**Folding camera quadcopter for first-time pilots**

**Who and why**
- Buyers are beginners and holiday makers who want aerial pictures without learning much first.
- We sell online. It travels by parcel, and most returns follow a crash in the first week.

**In use**
- Indoors and in calm, dry air outdoors, 5 to 35 °C.
- The front camera is set by hand anywhere from level to straight down. A second camera looks down. Both send live pictures to a phone.
- It unfolds by hand, and the arms stay put in flight.
- The battery swaps without tools and cannot go in the wrong way.

**Targets**
- 200,000 a year.
- 15 minutes of hovering per charge, on 13 W at 3.7 V.
- 140 g at most, ready to fly.
- The structure carries 0.6 N of lift at each rotor.
- Folded, with everything fitted: 180 × 115 × 55 mm at most.
- Open: 290 mm at most each way, over the turning rotors.
- Recharges within 2.5 hours from a 5 V phone charger, through micro-USB type B.

**Damage and returns**
- Survives a 1 m drop in its carton, folded.
- The rotors are fended off floors, furniture and walls.
- The owner can replace a broken propeller at home with one small hand tool.

**Who makes it**
- A toy moulder with a hand assembly line.
- No mould may have more than two side movements.
- Assemblers have no instruments, so nothing may need setting or balancing by eye.

**Design reasoning**

**1. What the air and the carton ask**

At 120 g the drone weighs 1.18 N, so each rotor carries 0.29 N in hover. The structural load of 0.6 N is twice that. Fifteen minutes at 13 W takes 3.25 Wh. Folded size and hover power pull against each other, because large rotors save power and fill the carton.

**2. Rotors of 106 mm**

Ideal hover power per rotor is T^1.5/√(2ρA) = 0.294^1.5/√(2 × 1.2 × 0.0088) = 1.1 W, or 4.4 W for four.
- Rotors of 55 mm, driven directly, would need about 8.5 W before any loss in blades or motors. Too little of the 13 W is left.
- The open limit would allow about 135 mm. Folded, those blades would stretch the drone to about 187 mm, past the 180 mm limit.

**3. Arms on two levels**

On one level, front and rear arms would share the 71 mm between their hinges. Less the pods' radius, each gets 27 mm, which puts the front rotor centres 89 mm apart, less than one rotor's diameter. So the arms are 65 mm long and lie 22.2 mm apart in height. The rear pair folds first, under the front pair. The rear rotor's highest point is then 25.5 mm above the floor, the front arm's underside 26.4 mm and its hinge's 25.7 mm.

**4. Motors lying in the arms**

A 7 × 16 mm brushed motor gives 0.5 mN m per ampere. Hovering takes 2.2 mN m at 7,500 rpm.
- Directly coupled, that is 4.4 A and 4.4² × 0.5 Ω = 9.7 W of heat per motor.
- Upright beside the rotor, can and pinion need about 19 mm. The rear arm's top is 14.8 mm above the floor, so the pod would not fit beneath it.
- Lying in the arm, the motor drives a crown gear, 42 teeth to 9. Hover then takes 2.2/(0.5 × 4.67 × 0.88) = 1.1 A against a rating of 1.8 A. The board's 2.5 A limit gives 5.1 mN m.

Eight slots over each can let the rotor's wash cool it.

**5. A gear mesh nobody has to set**

The 2 mm shaft runs in two bronze bushes, 7.5 mm apart between centres. One sits in the arm, one in its cover, and four pilots on the cover enter the arm's bore to line them up. The crown teeth face down, so lift and tooth force both press the gear's hub against the upper bush. The teeth engage by 0.51 mm there. If the rotor drops through its 0.15 mm of float, 0.05 mm still remains at the tooth roots. The cover's saddles draw 0.05 mm tight on the can.

**6. Hinges held above and below**

Lift puts 0.6 N × 65 mm = 39 N mm on each hinge. The rear one is shallower, 4.85 mm between its bearings' middles, so each bearing takes 8 N. On a ring 8.4 mm across and 1.2 mm high that is 0.8 MPa. The rear arm's neck has side walls at least 0.9 mm thick and 5.1 mm high. They alone give a section modulus of 7.8 mm³, hence 5 MPa.

An acetal leaf drops into a notch just past each stop. Its 2 N on a 45° flank at 5.1 mm radius presses the arm home with 10 mN m, twice the motor's greatest reaction. It holds the folded position too, for the parcel.

**7. Blades that give way, and guards that fold**

Rigid rotors would pass every knock to the shaft. One that drifted round in the carton would reach 84 mm from the middle. Each blade therefore swings on a 3 mm pin and lies within 12° of its arm when stowed. One screw frees the cap and both blades. Blades are polypropylene, which bends before it breaks.

A hub that could not come off would end the drone's flying once a blade pin broke. A spare hub therefore comes with a longer screw, 1.4 × 8 mm. Driven into the old hub in place of the cap's screw, it bears on the shaft's end and draws the hub off.
- The press grips with about 16 MPa × 15.6 mm² × 0.3 = 75 N. The screw's thread, 2.3 mm deep at the start, holds about π × 1.4 × 2.3 × 20 MPa = 200 N.
- The new hub is pressed on by hand, with the pod held from below to spare the hinge. Askew by its whole 0.02 mm of squeeze over 3.1 mm, it would put a blade tip 0.02/3.1 × 53 = 0.34 mm out.

A full ring round each rotor would fold to about 175 mm wide. I use narrow loops reaching 49 mm from the axis, 3 to 3.6 mm below the blades.

**8. A battery cartridge**

A 1,100 mAh cell holds 4.07 Wh; 80% of that is the 3.25 Wh needed. Cell, charger and micro-USB socket share one case that slides in from the tail. Keys in the bay refuse it upside down, and the lip under its tail refuses it backwards. A tongue in the floor is the latch.

The charger is a switching type, with its coil under the board. A linear one would waste (5 − 3.7) × 0.67 = 0.87 W, and the plastic touching the board might reach about 76 °C in a 35 °C room. At 90% efficiency the waste is 0.67 × 3.7 × (1/0.9 − 1) = 0.28 W, and the rise falls from 41 to about 13 °C.

**9. Cameras, boards and leads**

The front camera turns on 3 mm trunnions. A rubber ring on each, squeezed from 1 to 0.82 mm, holds the angle. The second camera sits in the belly. Motor leads run along the arm and up through the hollow hinge, which passes their plug. Each flat camera cable has a loop long enough to plug in from above. The power connector is rated 15 A; all four motors at their limit draw 10 A.

**Making**
- Shells, tray, arms, covers, hubs, caps, battery case and lid, and camera parts: ABS, injection moulded. At 200,000 a year the moulds are well used.
- Arms are channels open below, so two plates form them.
- Side movements: two on the top shell, one each on the lower shell, guard and camera cheek.
- Guards and blades: moulded polypropylene. Crown gears and detent leaves: moulded acetal.
- Rotor shafts: stainless wire, headed and knurled, with both journals ground.
- Foam pads: die cut.
- Flight and charge boards: FR4, made to our own layout.
- Bought: motors, pinions, bushes, cell, charger coil, cameras, video board, lamps, power switch, aerial wire, connectors, rubber rings, 32 tapping screws.

**Assembly and service**
1. Press pinions, gears and bushes.
2. Load shaft, motor and leaf into each arm from below; screw the cover on.
3. Hang the camera under the nose; fit lamps, belly camera and video board.
4. Set the arms on the lower shell's stubs. Lower the tray over the rear hinges, screw down the flight board, plug in the leads.
5. Close the top shell with six screws from below.
6. Snap on guards, press on hubs, fit blades and caps, slide in the battery.

Blades and hubs change from outside. A motor takes more work: its plug must pass back through the hinge, so the top shell comes off and the arm is lifted from its stub. At the rear the tray comes off too.

**Check against the brief**
The model that follows still lacks the changes to blades, cell, guards and the rear hubs' clearance called for here, and all four hold up its release. Its mass and sizes are given without them, and have to be checked again with them.
- Mass: met, 120 g.
- Folded: met, about 160 × 101 × 48 mm. The rear hub caps pass under the front hinges with only about 0.5 mm to spare. The rear hinges' 0.2 mm of end play, across about 12 mm of bearing, lets a hub rise about 1.1 mm when the folding hand lifts it, so the caps can catch. That play must shrink or the gap grow before release; smooth folding is then to be tested.
- Open: met, 261 × 244 mm over the turning rotors.
- 0.6 N per rotor: met, 5 MPa in the rear neck, where ABS yields at about 40 MPa.
- 15 minutes on 13 W: missed. There is no margin, and a cautious estimate is 11 to 14 minutes. Full-throttle lift at 3.7 V is estimated at 1.2 to 1.6 times the weight. One drive must run on a bench before tooling. The blades must grow, but stay clear of the nose's shoulders and, folded, of the front legs, and share the free 20 mm of folded length with the wider guards. The cell must grow too, in a larger case, within the 2.5 hours for charging and what those guards leave of the free 20 g; that run has to set both sizes and show whether they give 15 minutes.
- Recharge: 1.1 Ah/0.67 A = 1.6 hours, about 1.9 with the taper; to be tested. A 0.5 A computer port is too weak.
- 5 to 35 °C: to be tested. The plastic touching the charge board should reach about 48 °C in a 35 °C room.
- Fending off: partly met. When the drone tips sideways on a floor, the guards touch before the blades; when it tips about 21° straight back or 42° straight forward, the blades touch before the guards. Missed for walls and for furniture at blade height, because the blade tips stand 4 mm or more beyond the guards. That is the price of folding a fixed loop. The guards must reach round the turning blade tips, which can also cut fingers, and still fold; their weight and folded size have to be worked out.
- Arms staying put: met on paper, since an arm breaks away at about 40 mN m and the motor's reaction reaches 5.1 mN m. Acetal relaxes when kept bent, so how much of its 2 N the leaf keeps has to be worked out; leaf wear is to be tested.
- Unfolding by hand: about 0.6 N at the rotor frees an arm, but the rear hubs must first be kept from catching.
- Camera angles: met, 0 to 90°; the rings' grip is to be tested. Live pictures: to be tested.
- Battery swap and polarity: met. Propeller change: met for the blades, with one screwdriver; met on paper for a broken hub, with the same screwdriver and the spare's longer screw. Drawing a hub off and pressing a new one on by hand are to be tested.
- Carton drop: to be tested.
- Mould movements: met, two at most.
- No setting: met only if the press tools have fixed stops, because gears and pinions have no shoulder on their shafts.
- No balancing by eye: not shown. The unbalance that the blades' scatter in weight leaves has to be worked out.

design.py (build123d, millimetres) builds the pieces and their assembly, and ends with product, the parts list, where each made piece names the folder of its shop programs. Its other words: bodies: what moves as one, the first standing still; joins: how the copies of a body hold; joints: a tree, each at 0 in the pose drawn; after: joints that move first; holds_by: the pair that keeps a setting, or hand, or load; stops: copies that meet at the end of a range; couples: gears, screws, belts and cables; followers: pushed along until they touch; cables: drawn only; order: each copy with the way it comes from, and how far; show: about six seconds of the product at work; comes_out: pulls right out; bends: pressed aside as the other moves; limbs: a latch, tab or flap that bends as part of its piece; yearly: how many are made in a year; spec: the ratings, loads, sizes and flows of such a product; drives: what moves each axis; tools: tool points with their payload; balances: it walks, flies, swims or balances. Part 1 of 3:

FILE: design.py
"""Folding camera quadcopter: four brushed motors lie in its arms and drive hinged propellers through crown gears.

The nose points to -y and the drone's left side to +x. Body pieces are drawn where they stand; what belongs to an arm
is drawn about the rotor's axis, with x outward along the arm and z = 0 on the arm's top.
"""

from functools import cache
from math import acos, copysign, cos, degrees, hypot, pi, radians, sin, tan

from build123d import *


# Mouldings
WALL, THIN, RIB = 1.2, 1.0, 0.9
DRAFT, BODY_DRAFT = 1.0, 0.7
TIGHT, KNURL_TIGHT, PINION_TIGHT = 0.04, 0.02, 0.02  # press fits: seats in plastic, bores on a knurl, the brass pinion

# Tapping screws and their bosses
SCREW_D, SCREW_HEAD_D, SCREW_HEAD_H = 1.4, 2.7, 1.15
PILOT_D, CLEAR_D, BOSS_D, WELL_BORE, WELL_D = 1.1, 1.6, 3.2, 3.2, 5.2

# Folding axes: pivot x and y, height of the arm's top, heading when open, swing to the folded stop
ARM_L = 65
FRONT_PIVOT, FRONT_Z, FRONT_HEADING, FRONT_FOLD = (20.8, -37.2), 37, -29.5, 110
REAR_PIVOT, REAR_Z, REAR_HEADING, REAR_FOLD = (22.6, 34), 14.8, 32, -117
PROP_HEADINGS = (59, 128, 121, 59)  # front left, front right, rear left, rear right

# Arm and pod
ARM_W, ARM_TOP_W, ARM_CHAMFER, ARM_DEPTH, ARM_WALL = 8.9, 5.4, 2.1, 9.4, 0.9
ARM_H = ARM_DEPTH + WALL
FRONT_NECK_X, FRONT_NECK_DROP = -54.5, 0.6
REAR_NECK_X, REAR_RAMP = -53, 2.7
VENT_X, VENT_PITCH, VENT_COUNT, VENT_Y, VENT_SIZE = -10, 3.8, 4, 1.7, (2.5, 1.0)
POD_R, POD_SPLIT, POD_RIM_R, POD_RIM_Z, POD_DECK_Z = 8.3, -5.6, 7.5, 2.6, 1.2
POD_HOLES, POD_HOLE_D, POD_HOLE_R = 6, 2, 4.7
POD_BOX = [(3, -5.6), (10.3, -5.6), (12.5, -3.6), (12.5, 3.6), (10.3, 5.6), (3, 5.6)]
LUG_Y, LUG_D, LUG_TOP = 9, 3.8, -1.2
COVER_SCREW_X, FRONT_COVER_X, LUG_PILOT_L = -41, -56.5, 3.8
COVER_PILOTS, COVER_PILOT_W, COVER_PILOT_H, COVER_PILOT_PLAY = (55, 125), 2.4, 1, 0.02  # they centre the cover in the pod
NECK_CHEEK_X, NECK_CHEEK_Y = -52, 2.6  # the walls are doubled where the stops bear
TONGUE_X, TONGUE_H, OUTLET_XS, OUTLET_Y = (-36.5, -9.5), 2, (-5.8, -17.9, -28.4, -32.2), 1.1  # on the cover
LEG_TOP, LEG_FOOT = (5.6, 12.3, 4), (6, 9.6, 3.1)  # inner x, outer x, half width
LEG_HOLLOW_Z = -31

# Arm hinge
KNUCKLE_R, KNUCKLE_BORE, KNUCKLE_ROOF = 5.2, 6.8, 1.3  # the roof in walls
FRONT_KNUCKLE_Z, REAR_KNUCKLE_Z = -FRONT_NECK_DROP, -4.3
JOURNAL_D, JOURNAL_L, JOURNAL_PLAY, END_PLAY = 8.4, 1.7, 0.2, 0.1
HINGE_FLOOR_Z, STUB_H, STUB_HOLLOW_D = -ARM_DEPTH - END_PLAY, 2.1, 4.2
EAR_R, EAR_HOLLOW, LEDGE_R, LEDGE_T, RING_R, RING_NOTCH_W = 6.2, (9, 3.4), 6.9, 1.8, 5.5, 2.2  # the hollow: diameter and top
LEAF_T, LEAF_ROOT_W, LEAF_TIP_W, LEAF_TAIL_X, LEAF_ROOT_X = 1.6, 6.4, 5.3, -37.5, -45.4
DETENT_R, DETENT_L, DETENT_H, DETENT_TIP_R, DETENT_PRELOAD = 5.1, 1.6, 1, 0.6, 0.6  # flanks at 45 degrees; each notch lies the preload past its stop

# Motor 7016 and the crown gear stage
MOTOR_D, MOTOR_L, MOTOR_SHAFT_D, MOTOR_SHAFT_L, MOTOR_NOSE_D = 7, 16, 1, 5, 2.5
MOTOR_X, MOTOR_Z = -9.2, -5.3
SADDLE_XS, MOTOR_STOP_Z, AIRWAY_W, MOTOR_CRUSH, MOTOR_ROOM_L = (-11.9, -23.8), MOTOR_Z + 1.6, 3.6, 0.05, 16.8
MODULE, PINION_TEETH, CROWN_TEETH, PRESSURE_ANGLE, PINION_SHIFT, BACKLASH = 0.3, 9, 42, 20, 0.2, 0.14
RATIO = CROWN_TEETH / PINION_TEETH
PINION_TIP_R, PINION_ROOT_R, PINION_W, PINION_X = MODULE * (PINION_TEETH / 2 + 1 + PINION_SHIFT), 1, 3, -8.1
CROWN_R, CROWN_FACE, CROWN_TIP, CROWN_ROOT = 6.85, 0.9, 1.2, 1.92  # tip and root from the motor's axis
CROWN_RELIEF = 0.05  # a tooth is so much thinner at its ends, and bears at the pitch circle
CROWN_FILM, CROWN_FLOAT = 0.01, 0.15  # to the upper bush, against which it runs, and to the lower
CROWN_HUB_D, CROWN_SPOKES = 3.8, 6
SHAFT_D, SHAFT_END_D, SHAFT_FOOT, SHAFT_SHOULDER, SHAFT_TOP = 2, 1.6, -9.2, 1.9, 5
BUSH_D, BUSH_L, BUSH_PLAY, BUSH_BOSS_D = 4, 2.5, 0.03, 6.4
UPPER_BUSH_Z, LOWER_BUSH_Z = -1.9, -ARM_DEPTH
GEAR_SEAT_D, GEAR_SEAT_GAP = 2.1, 0.5  # the shaft between its ground journals, and how far that stays from each bush
GEAR_SEAT_Z = (LOWER_BUSH_Z + BUSH_L + GEAR_SEAT_GAP, UPPER_BUSH_Z - GEAR_SEAT_GAP)

# Propeller
HUB_L, HUB_W, HUB_CORNER, HUB_NECK_D, HUB_BLOCK_L = 17, 7.2, 2.8, 4.2, 5.6
HUB_Z, ROOT_Z, CAP_Z, CAP_TOP, CAP_POCKET, CAP_BOSS_D = 5.2, 6.4, 8.4, 10.4, 0.7, 4.4
CAP_BOSS_H, CAP_PEG_D, CAP_PEG_L, CAP_PEG_PLAY = 0.3, 1.2, 1, 0.05
CAP_SEAT_Z = CAP_TOP + CAP_BOSS_H - SCREW_HEAD_H
BLADE_PIN_X, BLADE_PIN_D, BLADE_PLAY, BLADE_END_PLAY, BLADE_SWING = 5.5, 3, 0.2, 0.06, 91.5
ROOT_R, ROOT_TIP = 2.6, 15.8
BLADE_EDGE = 0.75  # the least that the melt fills, at the round nose and where the trailing edge's bevel begins
BLADE_BEVEL, BLADE_TAIL, BLADE_CORNER = 1.5, 0.3, 1.8  # the bevel's width and the land that it leaves; radius at the tip
# radius, leading edge y and z, trailing edge y and z, thickness, camber
BLADE_ROWS = [(9.6, -3.4, 7.5, 2.9, 5.9, 1.2, 0.2), (12, -5.8, 7.9, 4.7, 4.2, 1.2, 0.4), (16, -6.9, 8.1, 5.7, 3.4, 1.2, 0.5), (21, -6.6, 7.9, 5.6, 3.5, 1.1, 0.5),
              (31, -5, 7.3, 5, 4.1, 1, 0.4), (41, -3.7, 6.7, 4.5, 4.7, 0.9, 0.3), (50, -2.5, 6.3, 4.1, 5.1, 0.9, 0.3), (53, -2, 6.2, 3.8, 5.2, 0.85, 0.2)]

# Guard
GUARD_REACH, GUARD_HALF_W, GUARD_BAR, GUARD_T, GUARD_CORNER, GUARD_RISE = 49, 13.2, 1.8, 2.2, 6, 2  # rise in degrees
GUARD_BASE_X, GUARD_BASE_W, GUARD_Z = 12.4, 11.2, -2.6
HOOK_X, HOOK_SLOT_Y, HOOK_T, HOOK_BARB, HOOK_PLAY, HOOK_TIP_Z = (9, 11.1), (0.55, 2.1), 0.9, 0.5, 0.02, -7
GUARD_PEG, GUARD_PEG_D, GUARD_PEG_Z = (8.4, 3.85), 1.6, -5.4

# Body
NOSE_Y, TAIL_Y, BELLY_Z = -68.3, 43.4, 1.5
DECK_Z = REAR_Z + REAR_KNUCKLE_Z + END_PLAY  # the shells meet here behind the shoulders
EAVE_Z = FRONT_Z + 0.3  # and here under the shoulders
SEAM = [(-70, 30.2), (-66, 30.6), (-60, 31.8), (-56, 33.4), (-51, 35.6), (-45.5, EAVE_Z), (-12.6, EAVE_Z), (-11.4, DECK_Z), (46, DECK_Z)]
# y, crown z, valley x and z, ridge x and z, rim x and z, fullness of the shoulder, lean of the flank
CANOPY_ROWS = [(-68.6, 31.9, 7.4, 31.8, 8.4, 31.8, 10.4, 31.1, 0.6, 0), (-66, 33, 8.8, 32.8, 10, 32.8, 15, 31.5, 0.6, 0),
               (-63, 34.1, 9.8, 33.8, 11.2, 34, 19.3, 32, 0.6, 0),
               (-60, 35.2, 10.4, 34.8, 12.1, 35.7, 22.2, 32.7, 0.65, 0), (-56, 36.8, 11, 36.3, 13.3, 38.2, 24.3, 34.3, 0.7, 0),
               (-51, 38.4, 11.5, 37.9, 14.4, 40.5, 26, 36.4, 0.7, 0),
               (-45, 39.8, 12, 39.3, 15.2, 42, 27.3, 38, 0.7, 0), (-38, 40.9, 12.6, 40.3, 15.6, 42.6, 27.9, 38.1, 0.7, 0),
               (-31, 41.5, 13.1, 40.8, 15.8, 42.4, 27.4, 38.1, 0.65, 0),
               (-25, 41.8, 13.4, 40.9, 15.7, 41.8, 25.3, 38.1, 0.55, 0), (-19, 42, 13.5, 40.9, 15.3, 41.1, 21.3, 38.1, 0.4, 0),
               (-13, 42, 13.5, 40.8, 15, 40.6, 17.5, 38, 0.2, 0),
               (-6, 42, 13.5, 40.7, 15, 40.4, 17, 37.8, 0.15, 0), (2, 41.7, 13.5, 40.5, 15, 40.2, 17, 37.6, 0.15, 0),
               (16, 40.5, 13, 39.4, 14.5, 39.1, 16.7, 36.6, 0.15, 0.3),
               (28, 38.9, 12.2, 37.9, 13.7, 37.6, 16, 35.2, 0.15, 1), (34, 37.8, 11.4, 36.9, 12.9, 36.6, 15.1, 34.3, 0.15, 1.4),
               (44, 35, 6.8, 34.5, 8.3, 34.2, 10.4, 32.2, 0.15, 1.6)]
CANOPY_FOOT_Z, CANOPY_SECTIONS, LIP_Z, OVERHEAD = 8, 40, 31.4, 46  # OVERHEAD: a level just above the shell
TAIL_BOX_Y, TAIL_BOX_HALF_W, TAIL_BOX_Z, EAR_TOP = 28.6, 18.2, 25.2, 18.4
GRILLE_Y, GRILLE_SLOTS, GRILLE_PITCH, GRILLE_SLOT_W = (-1, 30), 7, (2.6, 2.3), 1  # front and rear
GRILLE_HALF_W, GRILLE_TIE = (13.3, 11), (14.5, 37.4)  # the tie under the slots: y and z
LOUVRE_Y, LOUVRE_PITCH, LOUVRE_COUNT, LOUVRE_W, LOUVRE_ANGLE = -0.8, 3.2, 7, 1.7, 25
BUTTON_Y, BUTTON_R, BUTTON_GAP, BUTTON_NECK_W, BUTTON_ROOT_Y = -14, 3.6, 0.6, 3.2, -7.6
BUTTON_T, BUTTON_STEM_D, BUTTON_PLAY, BUTTON_PRESS = 0.9, 2, 0.05, 2.5
SIDE_PORT, SIDE_PORT_D = (-3.7, 27), 3
GROOVE_W, GROOVE_DEPTH = 0.5, 0.3
NOSE_PANEL = [(14.8, -61.3, 0.6), (19.6, -59.8, 3), (22.6, -52.6, 1.5), (16.9, -51, 1.5)]
NOSE_LINE = [(15, -61.2), (9, -62.4), (0, -62.8)]
# y, half width at the deck, height of the belly
HULL_ROWS = [(-52, 15, 8.6), (-39, 15, 8), (-30, 15, 4.8), (-20, 16.7, BELLY_Z), (-12, 16.8, BELLY_Z), (-6, 17.3, BELLY_Z), (46, 17.3, BELLY_Z)]
HULL_CHAMFER, HULL_FRONT_Y = (1, 2.8), -49.1
# height, then the left half of the nose in plan
CHIN_ROWS = [(23, [(11.5, -63), (17.3, -61.2), (19.6, -58.5), (19, -54), (14.2, -47)]),
             (26, [(11.1, -65.2), (19.5, -61.5), (21.6, -58.6), (21, -53), (14.3, -45.5)]),
             (31, [(10.6, -67.6), (20, -61.9), (22.3, -59), (22.8, -53), (14.4, -44.5)]), (38, [(10.6, -67.9), (20.2, -62), (22.6, -59.1), (25, -52), (14.5, -44)])]
CHIN_Z = CHIN_ROWS[0][0]
FIN_TOP, FIN_FOOT = (13.6, 14.9, -48.9, -40.5, 11.5), (13.7, 14.7, -47, -44.3, 3.8)  # x, x, y, y, z of the fins behind the camera
FOOT, FOOT_D = (17.8, 25.6), 2.6
FRONT_STOP_L, LAMP_PITCH = 7.5, 2.54
LAMP_X, LAMP_Y, LAMP_Z, LAMP_D, LAMP_FLANGE_D, LAMP_MOUTH_D, LAMP_MOUTH_Y = 18.3, -57.8, 27.9, 3, 3.8, 5.2, -59.6
LAMP_SCOOP, LAMP_SCOOP_DEPTH = [(11.4, 29.7), (16.6, 25.7), (LAMP_X, LAMP_Z), (18, 30.4)], 0.35  # x, z: it runs out toward the middle

# Inside of the body
FRONT_WELL, MID_WELL, REAR_WELL = (11.6, -46), (10.8, -24), (18.2, 40.7)
BAY_HALF_W, BAY_Z, BAY_FRONT_Y = 14.6, 19.7, -19.3
TRAY_T, TRAY_FRONT_HALF_W, TRAY_FRONT_Y, TRAY_WALL_Y, WING_Y = 1.1, 13.6, -27, -13, 23.9
TRAY_Z, TRAY_HALF_W = BAY_Z + TRAY_T, BAY_HALF_W + TRAY_T
WELL_SEATS = [(FRONT_WELL, BAY_Z - WALL), (MID_WELL, BAY_Z - WALL), (REAR_WELL, DECK_Z - WALL)]
BAY_RIB_YS, BAY_KEY_YS, BAY_KEY_X = (-9, 6, 20, 36), (36, TAIL_Y - 0.5), 12.2
LEAD_GUIDE_GAP, LEAD_GUIDE_Z = 1.8, (DECK_Z + WALL, 20)
BOARD_Z, BOARD_T, BOARD_HALF_W, BOARD_Y, BOARD_TONGUE = 23.6, 1, 13, (-21, 31), (6, -25.5)
BOARD_TOP = BOARD_Z + BOARD_T
BOARD_SCREWS = [(s * 10.4, y) for y in (-17.6, 28.2) for s in (1, -1)]
MOTOR_SOCKETS = [(s * 9, y) for y in (-8.4, 22.4) for s in (1, -1)]
LAMP_SOCKET, VIDEO_SOCKET = (5.8, -15), (-5.8, -15)
BAROMETER, PAD_SIZE, PAD_WINDOW, FOAM_CORNER = (0, 26), (9.6, 9.2, 2), (3.4, 3, 0.5), 1
AERIAL_FOOT, AERIAL_RISE, AERIAL_L, AERIAL_D, AERIAL_BEND = (4.6, 17.5), 7, 31, 0.9, 2.5
SWITCH_W, SWITCH_BODY_H, SWITCH_H, SWITCH_KNOB_D, SWITCH_TRAVEL = 6, 3.5, 13, 3.5, 0.25
MOTOR_PITCH, MOTOR_SOCKET_SIZE, MOTOR_PLUG_H = 2.6, (6, 3.6, 5), 7.6  # BT2.0, 2 way; the plug passes the knuckle's bore
SIGNAL_PITCH, SIGNAL_SIZE, SIGNAL_PLUG_H = 1.25, (6.75, 3.2, 4.2), 5.4  # Molex PicoBlade, 4 way
SHROUD_WALL, SHROUD_FLOOR = 0.5, 1.2
POWER_W, POWER_Y, POWER_Z, POWER_PITCH, POWER_BLADE = 8, -24.4, 16.5, 4, (0.6, 2)
VIDEO_Y, VIDEO_Z, VIDEO_SIZE, VIDEO_SCREW_X = -35, 16, (25.6, 15, 0.8), 10.3
WIFI_AERIAL_FOOT, WIFI_AERIAL_RISE, FLAT_SOCKET_X = (-10.6, -5.3), 18.5, 4.3  # on the video board
VIDEO_CHIP, WIFI_SHIELD = (-7, 0, -2.5, 4.5), (1.2, 7.6, -2.5, 6)  # x, x, y, y on the video board
DOWN_CAMERA_Y, DOWN_CAMERA_Z, DOWN_CAMERA_SEAT_W = -34, 9.6, 10.8
INLETS, INLET_PITCH, INLET_W, INLET_Y = 5, 2.6, 1.2, (-46, -41)
SHOULDER_RIB = [(15.4, -29.5), (17, -20), (17, -17), (16, -17), (16, -20), (14.4, -29.5)]
CAMERA_STOP, FLAT_CABLE_SLOT = (-4, 4, -58.9, -57.9), (-3, 3, -54, -52)  # x, x, y, y under the nose

# Tilting camera
TILT_Y, TILT_Z, TILT_RANGE = -55.5, 13.1, 90
CAMERA_W, CAMERA_H, CAMERA_CORNER, CAMERA_BACK_R, CAMERA_JOINT_Y, CAMERA_FACE_Y = 17.6, 12.8, 2.6, 6.1, -4.5, -8.5
BEZEL_RECESS, LENS_RING_D = 0.8, 10
MODULE_W, MODULE_BASE_H, BARREL_D, BARREL_H, MODULE_Y = 8, 2.4, 6.6, 3, -4.8
CAMERA_WALL, CAMERA_SCREW_X, TRUNNION_D, TRUNNION_X, RING_CORD = 1.1, 5.7, 3, 13.5, 1
CABLE_WAY_W = 5.6  # through the housing, for the flat cable and its 5 mm end
CHEEK_X, CHEEK_STEM, CHEEK_PILOT_L = 10, (3.2, 6), 4.5
# outward from the cheek's inner face: distance, radius
CHEEK_PROFILE = [(0, 5.6), (0.5, 6.1), (2.4, 6.1), (3.2, 5.5), (4.5, 5.4), (5.1, 4.9), (7.3, 4.8), (7.8, 4.3)]

# Battery cartridge
CASE_HALF_W, CASE_Y, CASE_Z = 14.25, (BAY_FRONT_Y + 0.1, 50.4), (BELLY_Z + WALL + 0.1, BAY_Z - 0.3 - THIN)
CASE_CORNERS, CASE_KEY, CASE_FLOOR, CASE_FLOOR_Y = (1.5, 3), 2.3, 1.5, 2  # corners front and rear; the floor is thick from that y on
GRIP_YS, GRIP_RIB, GRIP_HALF_W, GRIP_LIP = (44.9, 46.7, 48.5), (0.9, 0.5), 10, (1.4, 2)  # rib and lip: width, height
LATCH_W, LATCH_Y, LATCH_SLIT, LATCH_BARB, LATCH_PRESS = 10, (25, 40.5), 1, 0.9, 4.2
LATCH_TOE_Y, LATCH_STOP_Y, LATCH_STOP_GAP = 45.8, 44.6, 1.6
CELL_SIZE, CELL_BOARD_L, CELL_REAR_Y = (25, 45, 10), 4, 44
TAPE_SIZE, TAPE_X = (5, 36, 2), 9
CHARGER_Z, CHARGER_T, CHARGER_HALF_W, CHARGER_Y = 14, 0.8, 13, (-18, -6.5)
USB_Y, USB_NOTCH_W = -12.2, 8.6  # micro-USB type B
CHARGER_LEAD_X, CHARGER_LEAD_Y, THERMISTOR_LEAD = 5.6, -16.2, (5.5, -10.8)
CHARGER_CHIP, CHARGER_LAMP, CHARGER_VENT, CHARGER_VENT_PITCH, LAMP_WINDOW_D = (-1, -9.9), (5.4, -13.5), (1.2, 5.4), 2.4, 1.6
CHARGER_COIL, CHARGER_COIL_SIZE = (-2.5, -10), (3, 1.5)  # under the board, clear of the cell's leads; the size: side and height
LID_PEGS, LID_PEG_D = [(-11.6, -16.7), (5.6, -7.7), (-5.6, -7.7)], 1.6


# Features. Inside a BuildPart each works on the part; outside, it gives its solid.

def both(*places):
    """The places and their mirror images on the drone's right side."""
    return [(side * p[0], *p[1:]) for p in places for side in (1, -1)]


def mirrored(half):
    """A whole outline from its left half."""
    return [*half, *((-p[0], *p[1:]) for p in reversed(half) if p[0])]


def figure(points):
    """A polygon; a third number rounds its corner."""
    area = sum(a[0] * b[1] - a[1] * b[0] for a, b in zip(points, [*points[1:], points[0]]))
    with BuildSketch() as sketch:
        Polygon(*[p[:2] for p in (points if area > 0 else points[::-1])], align=None)
        for x, y, radius in (p for p in points if len(p) > 2):
            fillet(sketch.vertices().sort_by_distance((x, y, 0))[0], radius)
    return sketch.sketch


def rect(x0, x1, y0, y1, corner=0):
    return figure([(x, y, corner) if corner else (x, y) for x, y in ((x0, y0), (x1, y0), (x1, y1), (x0, y1))])


def twin(sketch):
    """A sketch and its mirror image."""
    with BuildSketch() as pair:
        add(sketch)
        mirror(about=Plane.YZ)
    return pair.sketch


def slab(sketch, z0, z1, draft=0, mode=Mode.ADD, plane=Plane.XY):
    """The sketch extruded from z0 to z1, toward which it narrows by the draft."""
    level = plane.offset(z0) if z1 > z0 else Plane(plane.offset(z0).origin, plane.x_dir, -plane.z_dir)
    faces = [f if f.normal_at().dot(level.z_dir) > 0 else -f for f in (plane.offset(z0) * face for face in sketch.faces())]
    return extrude(faces, abs(z1 - z0), dir=level.z_dir, taper=draft, mode=mode)


def across(points, half_w=60, mode=Mode.ADD):
    """A side view (y, z) extruded across the drone."""
    return slab(figure(points), -half_w, half_w, mode=mode, plane=Plane.YZ)


def along_arm(points, half_w=30, mode=Mode.ADD):
    """A side view (x, z) extruded across an arm."""
    return slab(figure(points), -half_w, half_w, mode=mode, plane=Plane.XZ)


def turned(profile, places=((0, 0),), mode=Mode.ADD, plane=Plane.XY):
    """A profile (radius, height) revolved about each place."""
    with BuildPart() as one:
        revolve(Plane.XZ * figure(profile), Axis.Z)
    solids = [plane * one.part.solid().moved(Location((x, y, 0))) for x, y in places]
    return add(solids, mode=mode) if BuildPart._get_context(log=False) else Part(solids)


def pins(places, d, z0, z1, draft=0, mode=Mode.ADD, plane=Plane.XY):
    """Round posts or holes, d across at z0, that narrow toward z1 by the draft."""
    return turned([(0, z0), (d / 2, z0), (d / 2 - slope(abs(z1 - z0), draft), z1), (0, z1)], places, mode, plane)


def slope(height, angle=DRAFT):
    return height * tan(radians(angle))


def polar(centre, heading, along, aside=0):
    a = radians(heading)
    return centre[0] + along * cos(a) - aside * sin(a), centre[1] + along * sin(a) + aside * cos(a)


def row_at(rows, s):
    """The row at s, on curves that pass through the given rows and never overshoot them."""
    k = min(max(sum(r[0] <= s for r in rows) - 1, 0), len(rows) - 2)
    rates = [[(b - a) / (q[0] - p[0]) for a, b in zip(p, q)] for p, q in zip(rows, rows[1:])]
    slopes = [rates[0], *([2 * a * b / (a + b) if a * b > 0 else 0 for a, b in zip(p, q)] for p, q in zip(rates, rates[1:])), rates[-1]]
    h = rows[k + 1][0] - rows[k][0]
    t = (s - rows[k][0]) / h
    return [(1 + 2 * t) * (1 - t) ** 2 * a + t * (1 - t) ** 2 * h * p + t * t * (3 - 2 * t) * b + t * t * (t - 1) * h * q
            for a, b, p, q in zip(rows[k], rows[k + 1], slopes[k], slopes[k + 1])]


def inset(points, walls):
    """The inner points of a line, moved to its right by their walls."""
    ways = [(Vector(*b) - Vector(*a)).normalized() for a, b in zip(points, points[1:])]
    normals = [Vector(w.Y, -w.X) for w in ways]
    moved = [Vector(*p) + (a + b) * (wall / (1 + a.dot(b))) for p, a, b, wall in zip(points[1:], normals, normals[1:], walls)]
    return [(p.X, p.Y) for p in moved]


# The body's skin

def canopy_points(y):
    """The left half of the top shell's section: crown, valley, ridge, the shoulder's control point, rim and foot."""
    _, crown, valley_x, valley_z, ridge_x, ridge_z, rim_x, rim_z, full, lean = row_at(CANOPY_ROWS, y)
    shoulder = (ridge_x + (rim_x - ridge_x) * (1 + full) / 2, rim_z + (ridge_z - rim_z) * (1 + full) / 2)
    foot = (rim_x + lean + slope(rim_z - CANOPY_FOOT_Z, BODY_DRAFT), CANOPY_FOOT_Z)
    return [(0, 2 * crown - valley_z), (valley_x, valley_z), (ridge_x, ridge_z), shoulder, (rim_x, rim_z), foot]


def canopy_section(y, wall):
    points, ahead = canopy_points(y), canopy_points(y + 0.1)
    line = [(-points[1][0], points[1][1]), *points, (points[-1][0], 0)]
    steps = inset(line, [1] * len(points))
    rates = [((q[0] - p[0]) * (s[0] - p[0]) + (q[1] - p[1]) * (s[1] - p[1])) / hypot(s[0] - p[0], s[1] - p[1]) / 0.1 for p, q, s in zip(points, ahead, steps)]
    crown, valley, ridge, shoulder, rim, foot = inset(line, [wall * hypot(1, rate) for rate in rates])
    foot = (max(foot[0], rim[0] + slope(rim[1] - CANOPY_FOOT_Z, BODY_DRAFT)), CANOPY_FOOT_Z - wall)
    left, right = ([Vector(side * x, y, z) for x, z in (valley, ridge, shoulder, rim, foot)] for side in (1, -1))
    return Wire([Edge.make_bezier(right[0], Vector(0, y, crown[1]), left[0]), Edge.make_line(left[0], left[1]), Edge.make_bezier(*left[1:4]),
                 Edge.make_line(left[3], left[4]),
                 Edge.make_line(left[4], right[4]), Edge.make_line(right[4], right[3]), Edge.make_bezier(*right[3:0:-1]), Edge.make_line(right[1], right[0])])


@cache
def canopy(wall=0):
    """The top shell's outer body or, with a wall, the room so far inside it."""
    y0, y1 = NOSE_Y + wall if wall else CANOPY_ROWS[0][0], CANOPY_ROWS[-1][0] + wall
    return Solid.make_loft([canopy_section(y0 + (y1 - y0) * k / (CANOPY_SECTIONS - 1), wall) for k in range(CANOPY_SECTIONS)])


@cache
def hull(wall=0):
    """The lower shell's tub or, with a wall, the room inside it."""
    sections = []
    for y, half_w, belly in HULL_ROWS:
        knee = belly + HULL_CHAMFER[1]
        knee_x, top_x = (half_w + slope(z - DECK_Z, BODY_DRAFT) for z in (knee, 40))
        line = [(top_x, 50), (top_x, 40 + wall), (knee_x, knee), (knee_x - HULL_CHAMFER[0], belly), (0, belly)]
        sections.append(Wire.make_polygon([(x, y + wall * (y > 0), z) for x, z in mirrored(inset(line, [wall] * 3))]))
    return Solid.make_loft(sections, ruled=True)


@cache
def chin(wall=0):
    """The lower shell's nose, which carries the lamps and hangs over the camera; with a wall, the room inside it."""
    sections = []
    for z, half in CHIN_ROWS:
        line = [(0, half[0][1]), *half, (half[-1][0], 0)][::-1]
        points = inset(line, [wall * 1.1] * len(half))[::-1]
        height = z + wall * (z in (CHIN_ROWS[0][0], CHIN_ROWS[-1][0]))
        sections.append(Wire.make_polygon([(x, y, height) for x, y in mirrored(points)]))
    return Solid.make_loft(sections, ruled=True)


def tail_end(wall=0):
    """Side view of all that lies behind the tail's drafted face."""
    y = TAIL_Y - wall
    return [(y - slope(10), DECK_Z - 10), (y, DECK_Z), (y - slope(40), DECK_Z + 40), (60, DECK_Z + 40), (60, DECK_Z - 10)]


def rear_ear(wall=0):
    """Plan of the left rear hinge housing, whose flanks lie at 30 degrees."""
    x, y, r = *REAR_PIVOT, EAR_R - wall
    tip = x + 2 * r
    return figure([(BAY_HALF_W, y - slope(tip - BAY_HALF_W, 30)), (tip, y, r), (BAY_HALF_W, y + slope(tip - BAY_HALF_W, 30))])


def tail_box(wall=0, mode=Mode.ADD):
    """The step over the rear hinges, through which the motor leads rise."""
    half_w, top = TAIL_BOX_HALF_W - wall, TAIL_BOX_Z - wall
    with BuildPart() as box:
        slab(rect(-half_w, half_w, TAIL_BOX_Y + wall, 50), DECK_Z - 1, top, DRAFT)
        chamfer(box.faces().sort_by(Axis.Z)[-1].edges(), 0.8 - wall / 2)
    return box.part


@cache
def top_room(wall):
    """All the room inside the top shell."""
    with BuildPart() as room:
        add(canopy(wall))
        add(tail_box(wall))
        slab(twin(rear_ear(wall * 0.85)), DECK_Z - 2, EAR_TOP - wall, BODY_DRAFT)
        across([(TAIL_Y - wall + slope(20), -10), (TAIL_Y - wall - slope(40), 50), (60, 50), (60, -10)], mode=Mode.SUBTRACT)
    return room.part


def outlined(points, width):
    """A band of that width along the inside of a rounded polygon."""
    with BuildSketch() as band:
        add(figure(points))
        offset(amount=-width, mode=Mode.SUBTRACT)
    return band.sketch


def grille_edge(y, aside):
    """A point so far inside the grille's left edge."""
    return GRILLE_HALF_W[0] + (GRILLE_HALF_W[1] - GRILLE_HALF_W[0]) * (y - GRILLE_Y[0]) / (GRILLE_Y[1] - GRILLE_Y[0]) - aside, y


def grille():
    """Long slots in the middle, and a row of slanted louvres down each side."""
    (y0, y1), w, reach = GRILLE_Y, GRILLE_SLOT_W / 2, 3.9
    with BuildSketch() as sketch:
        for k in range(-(GRILLE_SLOTS // 2), GRILLE_SLOTS // 2 + 1):
            x0, x1 = k * GRILLE_PITCH[0], k * GRILLE_PITCH[1]
            add(figure([(x0 - w, y0), (x0 + w, y0), (x1 + w, y1), (x1 - w, y1)]))
        for k in range(LOUVRE_COUNT + 2):
            y = LOUVRE_Y + k * LOUVRE_PITCH + (k >= LOUVRE_COUNT)
            inner, rise = reach - 0.15 * k, slope(reach - 1, LOUVRE_ANGLE)
            add(twin(figure([grille_edge(y, inner), grille_edge(y + rise, 0.9), grille_edge(y + rise + LOUVRE_W, 0.9), grille_edge(y + LOUVRE_W, inner)])))
    return sketch.sketch


def keyhole(gap, root_y):
    """Plan of the power button, grown by the gap, with its neck up to root_y."""
    with BuildSketch() as sketch:
        with Locations((0, BUTTON_Y)):
            Circle(BUTTON_R + gap)
        add(rect(-BUTTON_NECK_W / 2 - gap, BUTTON_NECK_W / 2 + gap, BUTTON_Y, root_y))
    return sketch.sketch


def panel_lines():
    """Two panels on the shoulders, the line that joins them over the nose, and the border of the grille."""
    with BuildSketch() as sketch:
        add(twin(outlined(NOSE_PANEL, GROOVE_W)))
        line = mirrored(NOSE_LINE)
        add(figure([*line, *((x, y + GROOVE_W) for x, y in reversed(line))]))
        front, rear = GRILLE_Y[0], GRILLE_Y[1] + 1.5
        add(figure(mirrored([grille_edge(front, -GROOVE_W), grille_edge(rear + GROOVE_W, -GROOVE_W)])))
        add(figure(mirrored([grille_edge(front - 1, 0), grille_edge(rear, 0)])), mode=Mode.SUBTRACT)
    return sketch.sketch


def tray_room():
    """What the top shell leaves free for the tray's wings and shoulders, and for the mouth of the bay."""
    with BuildPart() as room:
        slab(rect(-40, 40, WING_Y - 0.1, 60), DECK_Z - 1, DECK_Z + WALL)
        slab(rect(-TRAY_HALF_W - 0.1, TRAY_HALF_W + 0.1, WING_Y - 4, TAIL_Y + 0.4), DECK_Z - 1, TRAY_Z, BODY_DRAFT)
    return room.part


def hinge_ring():
    """Plan of the left front arm's upper bearing, which nests in the lower shell; its notch lets the motor leads out."""
    x, y = FRONT_PIVOT
    with BuildSketch() as ring:
        with Locations(FRONT_PIVOT):
            Circle(RING_R)
        add(rect(x, x + 2 * RING_R, y - 3.6, y + 3.6))
        with Locations(FRONT_PIVOT):
            Circle((JOURNAL_D + JOURNAL_PLAY) / 2, mode=Mode.SUBTRACT)
        add(rect(x - 2 * RING_R, x, y - RING_NOTCH_W / 2, y + RING_NOTCH_W / 2), mode=Mode.SUBTRACT)
    return ring.sketch


def make_top_shell():
    with BuildPart() as ears:
        slab(twin(rear_ear()), DECK_Z - 1, EAR_TOP, BODY_DRAFT)
        chamfer(ears.edges().group_by(Axis.Z)[-1], 0.6)
    with BuildPart() as grooves:
        slab(panel_lines(), CHIN_Z + 8, OVERHEAD)
        add(canopy(GROOVE_DEPTH), mode=Mode.SUBTRACT)
    with BuildPart() as hanging:  # bosses and ribs, which end inside the wall
        pins(both(FRONT_WELL, MID_WELL), BOSS_D + 2 * slope(OVERHEAD - TRAY_Z, BODY_DRAFT), OVERHEAD, TRAY_Z, BODY_DRAFT)
        slab(twin(figure(SHOULDER_RIB)), EAVE_Z, OVERHEAD)
        slab(rect(-GRILLE_HALF_W[0], GRILLE_HALF_W[0], GRILLE_TIE[0], GRILLE_TIE[0] + THIN), GRILLE_TIE[1], OVERHEAD)
        slab(twin(hinge_ring()), FRONT_Z + FRONT_KNUCKLE_Z + END_PLAY, OVERHEAD, -BODY_DRAFT)
        pins([(0, BUTTON_Y)], BUTTON_STEM_D, OVERHEAD, BOARD_TOP + SWITCH_H + BUTTON_PLAY, DRAFT)
        add(canopy(WALL * 0.7), mode=Mode.INTERSECT)
    with BuildPart() as hollow:  # thins the button's neck, which is its spring
        slab(rect(-BUTTON_R - 2 * BUTTON_GAP, BUTTON_R + 2 * BUTTON_GAP, BUTTON_Y + BUTTON_STEM_D, BUTTON_ROOT_Y + THIN), EAVE_Z, OVERHEAD)
        add(canopy(BUTTON_T), mode=Mode.INTERSECT)
    with BuildPart() as room:
        add(top_room(WALL))
        pins(both(REAR_WELL), BOSS_D + 2 * slope(TAIL_BOX_Z - DECK_Z), TAIL_BOX_Z + 1, DECK_Z - 3, DRAFT, Mode.SUBTRACT)
    with BuildPart() as shell:
        add(canopy())
        add(tail_box())
        add(ears.part)
        across([*SEAM, (46, 0), (-70, 0)], mode=Mode.SUBTRACT)
        across(tail_end(), mode=Mode.SUBTRACT)
        across([(-70, CHIN_Z), (NOSE_Y, CHIN_Z), (NOSE_Y, LIP_Z), (NOSE_Y + 2, LIP_Z + 2), (-70, LIP_Z + 2)], mode=Mode.SUBTRACT)  # the lip
        add(room.part, mode=Mode.SUBTRACT)
        add(tray_room(), mode=Mode.SUBTRACT)
        slab(grille(), EAVE_Z - 3, OVERHEAD, mode=Mode.SUBTRACT)
        add(hollow.part, mode=Mode.SUBTRACT)
        slab(keyhole(BUTTON_GAP, BUTTON_ROOT_Y) - keyhole(0, 0), EAVE_Z, OVERHEAD, mode=Mode.SUBTRACT)  # the button is a tongue of the shell
        add(grooves.part, mode=Mode.SUBTRACT)
        add(hanging.part)
        pins([SIDE_PORT], SIDE_PORT_D, -20, 20, mode=Mode.SUBTRACT, plane=Plane.YZ)
        pins(both(FRONT_WELL, MID_WELL), PILOT_D, TRAY_Z, TRAY_Z + 4.5, mode=Mode.SUBTRACT)
        pins(both(REAR_WELL), PILOT_D, DECK_Z, DECK_Z + WALL + 4.3, mode=Mode.SUBTRACT)
    return shell.part


def neck_side(z):
    """Half the width of an arm at that height in its own frame."""
    return ARM_W / 2 + slope(-ARM_CHAMFER - z)


def detent_notch(pivot, heading, z):
    """A notch for the leaf's nose in a floor at z: a V that lies along a radius."""
    plane = Plane((*pivot, z), x_dir=(-sin(radians(heading)), cos(radians(heading)), 0), z_dir=(cos(radians(heading)), sin(radians(heading)), 0))
    flat = slope(DETENT_TIP_R, 22.5)
    half = DETENT_H + flat
    return slab(figure([(-half - 0.2, 0.2), (-flat, -DETENT_H), (flat, -DETENT_H), (half + 0.2, 0.2)]), DETENT_R - DETENT_L / 2 - 0.3, LEDGE_R + 0.3, plane=plane)


def stop_side(depth):
    """How far beside the arm's middle the top of a stop lies, which is drafted over that depth."""
    return neck_side(-ARM_DEPTH) + slope(depth - END_PLAY) + 0.01


def front_ear():
    """The left front hinge's housing, before its pocket is cut: a shoulder for each end of the swing, and the ledge that carries the arm."""
    floor, folded = FRONT_Z + HINGE_FLOOR_Z, FRONT_HEADING + FRONT_FOLD
    side, wall_x, x, y = stop_side(EAVE_Z - floor) - 0.6, HULL_ROWS[1][1] - 0.6, *FRONT_PIVOT
    shoulders = [(wall_x, y - 9.6), (x + 3.2, y - 9.3, 0.8), polar(FRONT_PIVOT, FRONT_HEADING, FRONT_STOP_L, -side), FRONT_PIVOT,
                 polar(FRONT_PIVOT, folded, FRONT_STOP_L, side), (wall_x, y + 8.6)]
    with BuildPart() as ear:
        slab(figure(shoulders), EAVE_Z, floor - LEDGE_T, DRAFT)
        pins([FRONT_PIVOT], 2 * LEDGE_R, EAVE_Z, floor - LEDGE_T, DRAFT)
    return ear.part


HINGES = [(FRONT_PIVOT, FRONT_HEADING, FRONT_FOLD, FRONT_Z + HINGE_FLOOR_Z, EAVE_Z), (REAR_PIVOT, REAR_HEADING, REAR_FOLD, REAR_Z + HINGE_FLOOR_Z, DECK_Z)]


def hinge_pockets():
    """The pockets in which the arms swing. Their sides are the stops, and their floors have a notch just past each."""
    with BuildPart() as pockets:
        for pivot, heading, fold, floor, top in HINGES:
            side, lead = copysign(stop_side(top - floor), fold), copysign(degrees(DETENT_PRELOAD / DETENT_R), fold)
            swing = [pivot, polar(pivot, heading, 0, -side), polar(pivot, heading, 16, -side), polar(pivot, heading + fold / 2, 25),
                     polar(pivot, heading + fold, 16, side), polar(pivot, heading + fold, 0, side)]
            slab(figure(swing), top, floor, DRAFT)
            pins([pivot], 2 * RING_R + 0.1, top, floor, DRAFT)
            for way in (heading - lead, heading + fold + lead):
                detent_notch(pivot, way, floor)
        x, y = FRONT_PIVOT
        slab(rect(x - 5.3, x - 1.2, y - 8.3, y - 6.4, 0.9), EAVE_Z + 1, FRONT_Z + HINGE_FLOOR_Z, DRAFT)  # cores out the shoulder
        mirror(about=Plane.YZ)
    return pockets.part


def stub_hollows():
    """Cores out the hinges' stubs and the rear hinges' floors from below."""
    with BuildPart() as hollows:
        for pivot, _, _, floor, _ in HINGES:
            pins(both(pivot), STUB_HOLLOW_D, floor - 4, floor + STUB_H - WALL, DRAFT)
        pins(both(REAR_PIVOT), EAR_HOLLOW[0], 0, EAR_HOLLOW[1], DRAFT)
    return hollows.part


def well_plans():
    """The wells of the shell screws, tied to the walls beside them."""
    (x0, y0), (x1, y1), r = FRONT_WELL, MID_WELL, WELL_D / 2
    return twin(figure([(x0 - r, y0 + r, r - 0.1), (x0 - r, y0 - 4), (x0 + 5, y0 - 4), (x0 + 5, y0 + r)])), twin(figure([(x1 - r, y1 + r, r - 0.1),
            (x1 - r, y1 - r, r - 0.1), (x1 + 7, y1 - r), (x1 + 7, y1 + r)]))


def hull_front(wall=0):
    """Side view of all that lies ahead of the wall behind the camera."""
    y = HULL_FRONT_Y + wall
    return [(y + slope(TILT_Z, BODY_DRAFT), 0), (y - slope(45 - TILT_Z, BODY_DRAFT), 45), (-60, 45), (-60, 0)]


@cache
def lower_room(wall):
    """All the room inside the lower shell."""
    with BuildPart() as room:
        add(hull(wall))
        across(hull_front(wall), mode=Mode.SUBTRACT)
        add(chin(wall))
    return room.part


def lamp_holes():
    """The lamps' sockets, along y: a scoop, a mouth, a seat for the flange and a way for the legs."""
    steps = [(0, 90), (LAMP_MOUTH_D / 2 + slope(90 + LAMP_MOUTH_Y), 90), (LAMP_MOUTH_D / 2, -LAMP_MOUTH_Y), (LAMP_FLANGE_D / 2 + 0.04, -LAMP_MOUTH_Y),
             (LAMP_FLANGE_D / 2 + 0.04, -LAMP_Y),
             (1.65, -LAMP_Y), (1.65, -LAMP_Y - 2), (0, -LAMP_Y - 2)]
    with BuildPart() as holes:
        slab(twin(figure(LAMP_SCOOP)), -LAMP_MOUTH_Y, 90, plane=Plane.XZ)
        add(chin(LAMP_SCOOP_DEPTH), mode=Mode.SUBTRACT)
        turned(steps, both((LAMP_X, LAMP_Z)), plane=Plane.XZ)
    return holes.part


def well_bores():
    """The screw heads' rooms, open below."""
    with BuildPart() as bores:
        for well, seat in WELL_SEATS:
            pins(both(well), WELL_BORE + 2 * slope(seat, 0.5) - 0.2, 0, seat, 0.5)
    return bores.part


def make_lower_shell():
    with BuildPart() as room:  # all
        add(lower_room(WALL))
        for plan, top in zip(well_plans(), (TRAY_Z + 0.8, BAY_Z)):
            slab(plan, 0, top, 0.5, Mode.SUBTRACT)
        for y in BAY_RIB_YS:  # they guide the battery and carry the tray
            slab(twin(rect(BAY_HALF_W - 0.1, 19, y - 0.6, y + 0.6)), 0, DECK_Z, BODY_DRAFT, Mode.SUBTRACT)
        floor = BELLY_Z + WALL
        key = figure([(BAY_KEY_X - 0.5, floor - 0.5), (BAY_HALF_W + 2, floor - 0.5), (BAY_HALF_W + 2, floor + BAY_HALF_W - BAY_KEY_X),
                      (BAY_HALF_W, floor + BAY_HALF_W - BAY_KEY_X)])
        for y in BAY_KEY_YS:  # they refuse a battery that is upside down
            slab(twin(key), -y - 0.7, -y + 0.7, mode=Mode.SUBTRACT, plane=Plane.XZ)
        slab(twin(rect(REAR_WELL[0] - WELL_D / 2, 19, REAR_WELL[1] - 5.5, 50)), 0, DECK_Z, BODY_DRAFT, Mode.SUBTRACT)
        pins(both((VIDEO_SCREW_X, VIDEO_Y)), BOSS_D + 2 * slope(VIDEO_Z), 0, VIDEO_Z, DRAFT, Mode.SUBTRACT)
        half = DOWN_CAMERA_SEAT_W / 2
        slab(rect(-half, half, DOWN_CAMERA_Y - half, DOWN_CAMERA_Y + half, 1.3), 4, DOWN_CAMERA_Z + 2, DRAFT, Mode.SUBTRACT)
        slab(twin(rect(LAMP_X - 3.2, 30, -70, LAMP_Y + 1.4)), CHIN_Z, LAMP_Z + 3, DRAFT, Mode.SUBTRACT)
    with BuildPart() as rear:
        slab(twin(rear_ear()), DECK_Z, BELLY_Z, BODY_DRAFT)
    with BuildPart() as shell:
        add(hull())
        across(hull_front(), mode=Mode.SUBTRACT)
        add(chin())
        across([*SEAM, (46, 50), (-70, 50)], mode=Mode.SUBTRACT)
        add(rear.part)
        across(tail_end(), mode=Mode.SUBTRACT)
        add([front_ear(), front_ear().mirror(Plane.YZ)])
        for side in (1, -1):
            loft([Plane.XY.offset(z) * rect(side * x0, side * x1, y0, y1).face() for x0, x1, y0, y1, z in (FIN_TOP, FIN_FOOT)])
        pins(both(FOOT), FOOT_D, BELLY_Z + 0.5, 0, 8)
        add(room.part, mode=Mode.SUBTRACT)
        # arm hinges
        add(hinge_pockets(), mode=Mode.SUBTRACT)
        r = (KNUCKLE_BORE - JOURNAL_PLAY) / 2
        for pivot, _, _, floor, _ in HINGES:  # stubs, the arms' lower bearings
            turned([(0, floor), (r, floor), (r, floor + STUB_H - 0.3), (r - 0.3, floor + STUB_H), (0, floor + STUB_H)], both(pivot))
        add(stub_hollows(), mode=Mode.SUBTRACT)
        # screws
        add(well_bores(), mode=Mode.SUBTRACT)
        pins(both(FRONT_WELL), BOSS_D + 0.2, TRAY_Z, TRAY_Z + 1, mode=Mode.SUBTRACT)
        pins(both(FRONT_WELL, MID_WELL, REAR_WELL), CLEAR_D, 5, TRAY_Z + 1, mode=Mode.SUBTRACT)
        pins(both((VIDEO_SCREW_X, VIDEO_Y)), PILOT_D, VIDEO_Z - 4, VIDEO_Z, mode=Mode.SUBTRACT)
        # under the nose: keys and screws of the cheeks, the camera's upper stop and the slot for its flat cable
        stem_x = CHEEK_X + CHEEK_STEM[0] / 2
        for way in (1, -1):
            y = TILT_Y + way * (CHEEK_STEM[1] / 2 + 0.1 + RIB / 2)
            slab(twin(rect(CHEEK_X, CHEEK_X + CHEEK_STEM[0], y - RIB / 2, y + RIB / 2)), CHIN_Z + 0.5, CHIN_Z - 1.2)
        pins(both((stem_x, TILT_Y)), CLEAR_D, CHIN_Z - 1, CHIN_Z + 2, mode=Mode.SUBTRACT)
        slab(rect(*CAMERA_STOP), CHIN_Z + 0.5, TILT_Z + CAMERA_H / 2)
        slab(rect(*FLAT_CABLE_SLOT), CHIN_Z - 1, CHIN_Z + 2, mode=Mode.SUBTRACT)
        add(lamp_holes(), mode=Mode.SUBTRACT)
        # belly: the lower camera's pocket, air inlets and the window of the battery's latch
        half = MODULE_W / 2 + 0.1
        slab(rect(-half, half, DOWN_CAMERA_Y - half, DOWN_CAMERA_Y + half), DOWN_CAMERA_Z, DOWN_CAMERA_Z + 3, mode=Mode.SUBTRACT)
        pins([(0, DOWN_CAMERA_Y)], BARREL_D + 0.6, 0, DOWN_CAMERA_Z + 1, DRAFT, Mode.SUBTRACT)
        with BuildSketch(Plane.XY.offset(5)):
            with Locations((0, sum(INLET_Y) / 2)), GridLocations(INLET_PITCH, 0, INLETS, 1):
                Rectangle(INLET_W, INLET_Y[1] - INLET_Y[0])
        extrude(amount=6, mode=Mode.SUBTRACT)
        slab(rect(-LATCH_W / 2 - 1.5, LATCH_W / 2 + 1.5, LATCH_Y[1] - 10, LATCH_Y[1] + 0.15), 0, BELLY_Z + WALL + 1, mode=Mode.SUBTRACT)
    return shell.part


def bay(mode=Mode.ADD):
    """The room under the tray's roof."""
    return slab(rect(-BAY_HALF_W, BAY_HALF_W, TRAY_FRONT_Y - 20, TAIL_Y + 20), DECK_Z, BAY_Z, BODY_DRAFT, mode)


def make_battery_tray():
    """Roof and walls of the battery bay, with the plates of the rear hinges and the posts of the flight board."""
    back = TAIL_Y - 0.2
    with BuildPart() as tray:
        slab(rect(-TRAY_HALF_W, TRAY_HALF_W, TRAY_WALL_Y, back), DECK_Z, TRAY_Z, BODY_DRAFT)
        chamfer(tray.edges().group_by(Axis.Z)[-1].filter_by(Axis.Y), 0.7)
        slab(twin(rear_ear() & rect(0, 40, WING_Y, back)), DECK_Z, DECK_Z + WALL)
        bay(Mode.SUBTRACT)
        slab(rect(-TRAY_FRONT_HALF_W, TRAY_FRONT_HALF_W, TRAY_FRONT_Y, TRAY_WALL_Y + 1, 0.9), BAY_Z, TRAY_Z)
        half = POWER_W / 2 + 0.3
        slab(twin(rect(half, 13, BAY_FRONT_Y - 1.4, BAY_FRONT_Y + 0.05)), BAY_Z, DECK_Z + 2, DRAFT)  # the battery's stop
        slab(rect(-half - 1, half + 1, POWER_Y - 1.45, POWER_Y - 0.05), BAY_Z, POWER_Z - 2, DRAFT)  # backs the power connector
        slab(rect(-half, half, POWER_Y - 0.05, BAY_FRONT_Y + 5.2), BAY_Z, TRAY_Z, mode=Mode.SUBTRACT)
        pins(BOARD_SCREWS, BOSS_D + 0.1, TRAY_Z, BOARD_Z, DRAFT)
        pins(BOARD_SCREWS, PILOT_D, BAY_Z, BOARD_Z, mode=Mode.SUBTRACT)
        pins(both(MID_WELL), CLEAR_D, BAY_Z, TRAY_Z, mode=Mode.SUBTRACT)
        pins(both(REAR_WELL), CLEAR_D, DECK_Z, DECK_Z + WALL, mode=Mode.SUBTRACT)
        pins(both(REAR_PIVOT), JOURNAL_D + JOURNAL_PLAY, DECK_Z, DECK_Z + WALL, mode=Mode.SUBTRACT)
        for way in (1, -1):  # a channel for the rear motors' leads, which keeps the top shell off them
            y = REAR_PIVOT[1] + way * (LEAD_GUIDE_GAP + THIN) / 2
            slab(twin(rect(TRAY_HALF_W - 0.6, TRAY_HALF_W + THIN, y - THIN / 2, y + THIN / 2)), *LEAD_GUIDE_Z, 0.5)
    return tray.part


# Arms

LUGS = [(0, LUG_Y), (0, -LUG_Y)]
GUARD_PEGS = [GUARD_PEG, (GUARD_PEG[0], -GUARD_PEG[1])]
MOTOR_STOP_XS = (MOTOR_X + RIB / 2, MOTOR_X - MOTOR_ROOM_L - RIB / 2)
LEAF_TOP = LEAF_T - ARM_DEPTH


def beam(x0, x1, wall=0, mode=Mode.ADD):
    """The arm's channel from x0 to x1 or, with a wall, the room in it."""
    bottom = -ARM_DEPTH - wall
    line = [(0, 0), (ARM_TOP_W / 2, 0), (ARM_W / 2, -ARM_CHAMFER), (neck_side(bottom), bottom), (neck_side(bottom - 1), bottom - 1)]
    return slab(figure(mirrored(inset(line, [wall * 1.1, wall, wall]))), x0, x1, mode=mode, plane=Plane.YZ)


def pod_radius(z):
    return POD_R - slope(z - POD_SPLIT)

def neck_top(front, wall=0):
    """Side view of what is cut away above the neck, where the arm drops to its knuckle."""
    low, start = (FRONT_KNUCKLE_Z if front else REAR_KNUCKLE_Z) - wall * KNUCKLE_ROOF, -ARM_L - 10
    if front:
        return [(start, low), (FRONT_NECK_X + wall, low), (FRONT_NECK_X + wall + 0.3, 1), (start, 1)]
    return [(start, low), (REAR_NECK_X - REAR_RAMP + wall * 0.4, low), (REAR_NECK_X + wall * 1.1, -1.1 - wall * 0.3), (REAR_NECK_X + wall * 1.1 + 0.3, 1),
            (start, 1)]


def arm_room(front, wall):
    """The room in an arm, open below."""
    with BuildPart() as room:
        beam(-ARM_L, -4, wall)
        along_arm(neck_top(front, wall), mode=Mode.SUBTRACT)
        inner = pod_radius(-ARM_DEPTH - wall) - wall, pod_radius(-1.4) - wall
        turned([(0, -ARM_DEPTH - wall), (inner[0], -ARM_DEPTH - wall), (inner[1], -1.4), (POD_RIM_R - wall * 1.2, POD_DECK_Z - wall * 1.1),
                (0, POD_DECK_Z - wall * 1.1)])
    return room.part


def pod_clearance(mode=Mode.ADD):
    """The room that the cover's cup takes under the pod."""
    return pins([(0, 0)], 2 * pod_radius(-ARM_DEPTH) + 0.1, -ARM_DEPTH, POD_SPLIT, DRAFT, mode)


def flanking(x0, x1, y0, y1):
    """A rectangle on each side of the arm's middle."""
    return rect(x0, x1, y0, y1) + rect(x0, x1, -y1, -y0)


def vents():
    """The slots over the motor, through which the rotor's wash cools it."""
    with BuildPart() as slots:
        with BuildSketch(Plane.XY.offset(MOTOR_STOP_Z)):
            with Locations((VENT_X - VENT_PITCH * (VENT_COUNT - 1) / 2, 0)), GridLocations(VENT_PITCH, 2 * VENT_Y, VENT_COUNT, 2):
                SlotOverall(*VENT_SIZE)
        extrude(amount=0.1 - MOTOR_STOP_Z)
    return slots.part


def knuckle_bore(grow=0, mode=Mode.ADD):
    """It takes the stub from below, and lets the motor's plug through."""
    r = KNUCKLE_BORE / 2 + grow
    return turned([(0, -ARM_DEPTH), (r + 0.3, -ARM_DEPTH), (r, 0.3 - ARM_DEPTH), (r - slope(ARM_DEPTH + 3, 0.5), 3), (0, 3)], [(-ARM_L, 0)], mode)


def arm(front):
    shoulder, seat = FRONT_KNUCKLE_Z if front else REAR_KNUCKLE_Z, UPPER_BUSH_Z + BUSH_L
    with BuildPart() as room:  # all
        add(arm_room(front, ARM_WALL))
        for x in SADDLE_XS:  # seats that hug the can's upper half, with an airway between them
            slab(flanking(x - WALL / 2, x + WALL / 2, AIRWAY_W / 2, 5), 0, MOTOR_Z, mode=Mode.SUBTRACT)
        pins([(0, MOTOR_Z)], MOTOR_D - TIGHT, MOTOR_X - MOTOR_L, MOTOR_X, plane=Plane.YZ)
        for x in MOTOR_STOP_XS:
            slab(flanking(x - RIB / 2, x + RIB / 2, AIRWAY_W / 2 + 0.4, 5), 0, MOTOR_STOP_Z, mode=Mode.SUBTRACT)
        slab(flanking(-ARM_L - 1, NECK_CHEEK_X, NECK_CHEEK_Y, 6), 0, -ARM_DEPTH - 1, DRAFT, Mode.SUBTRACT)
        pins([(0, 0)], BUSH_BOSS_D, POD_DECK_Z, UPPER_BUSH_Z, mode=Mode.SUBTRACT)
        pins([(COVER_SCREW_X, 0)], BOSS_D + 2 * slope(-LEAF_TOP), 0, LEAF_TOP, DRAFT, Mode.SUBTRACT)
        grow = slope(-LEAF_TOP, 0.5)  # the rib over which the detent leaf bends
        slab(rect(LEAF_ROOT_X - grow, LEAF_ROOT_X + RIB + grow, -2, 2), 0, LEAF_TOP, 0.5, Mode.SUBTRACT)
    with BuildPart() as box:  # the guard's seat
        slab(figure(POD_BOX), POD_SPLIT, 0, DRAFT)
        split(bisect_by=guard_plane(), keep=Keep.BOTTOM)
    with BuildPart() as body:
        beam(-ARM_L, -4)
        along_arm(neck_top(front), mode=Mode.SUBTRACT)
        pins([(-ARM_L, 0)], 2 * KNUCKLE_R, -ARM_DEPTH, shoulder, 0.5)
        pod_clearance(Mode.SUBTRACT)
        turned([(0, POD_SPLIT), (POD_R, POD_SPLIT), (pod_radius(-1), -1, 1.5), (POD_RIM_R, 0.3), (POD_RIM_R, POD_RIM_Z, 0.3), (POD_RIM_R - THIN, POD_RIM_Z),
                (POD_RIM_R - THIN, POD_DECK_Z),
                (BUSH_BOSS_D / 2, POD_DECK_Z), (BUSH_BOSS_D / 2 - 0.3, seat + THIN), (0, seat + THIN)])
        add(box.part)
        turned([(0, POD_SPLIT), (LUG_D / 2, POD_SPLIT), (LUG_D / 2 - slope(LUG_TOP - POD_SPLIT), LUG_TOP + 0.6, 1.4), (0, LUG_TOP + 0.6)], LUGS)
        r, top = JOURNAL_D / 2, shoulder + JOURNAL_L
        turned([(0, shoulder), (r, shoulder), (r, top - 0.3), (r - 0.3, top), (0, top)], [(-ARM_L, 0)])
        knuckle_bore(mode=Mode.SUBTRACT)
        add(room.part, mode=Mode.SUBTRACT)
        add(vents(), mode=Mode.SUBTRACT)
        pins([polar((0, 0), 30 + 360 * k / POD_HOLES, POD_HOLE_R) for k in range(POD_HOLES)], POD_HOLE_D, -1, POD_RIM_Z, mode=Mode.SUBTRACT)
        # holes
        turned([(0, UPPER_BUSH_Z), (BUSH_D / 2 + 0.3, UPPER_BUSH_Z), (BUSH_D / 2 - TIGHT / 2, UPPER_BUSH_Z + 0.3), (BUSH_D / 2 - TIGHT / 2, seat),
                (SHAFT_D / 2 + 0.5, seat), (SHAFT_D / 2 + 0.5, 3), (0, 3)], mode=Mode.SUBTRACT)
        pins(LUGS, PILOT_D, POD_SPLIT, POD_SPLIT + LUG_PILOT_L, mode=Mode.SUBTRACT)
        pins([(COVER_SCREW_X, 0)], PILOT_D, LEAF_TOP, LEAF_TOP + 4, mode=Mode.SUBTRACT)
        pins(GUARD_PEGS, GUARD_PEG_D - TIGHT, POD_SPLIT, GUARD_Z + THIN, mode=Mode.SUBTRACT)
        grow = slope(-POD_SPLIT, 0.5)  # slots for the guard's hooks
        slab(flanking(HOOK_X[0] - HOOK_PLAY - grow, HOOK_X[1] + HOOK_PLAY + grow, HOOK_SLOT_Y[0] - grow, HOOK_SLOT_Y[1] + grow), 0, POD_SPLIT, 0.5,
             Mode.SUBTRACT)
    return body.part


def make_front_arm():
    return arm(True)


def make_rear_arm():
    return arm(False)


def leg(z0, z1, wall=0):
    """The front leg between two heights or, with a wall, its hollow."""
    sections = []
    for z in (z0, z1):
        share = (-ARM_H - z) / (FRONT_Z - ARM_H)
        x0, x1, half = (a + (b - a) * share + way * wall for a, b, way in zip(LEG_TOP, LEG_FOOT, (1, -1, -1)))
        bevel = (x1 - x0) * 0.3
        sections.append(Wire.make_polygon([(x, side * y, z) for side in (1, -1) for x, y in [(x0, half), (x1 - bevel, half), (x1, half - bevel)][::side]]))
    return Solid.make_loft(sections, ruled=True)
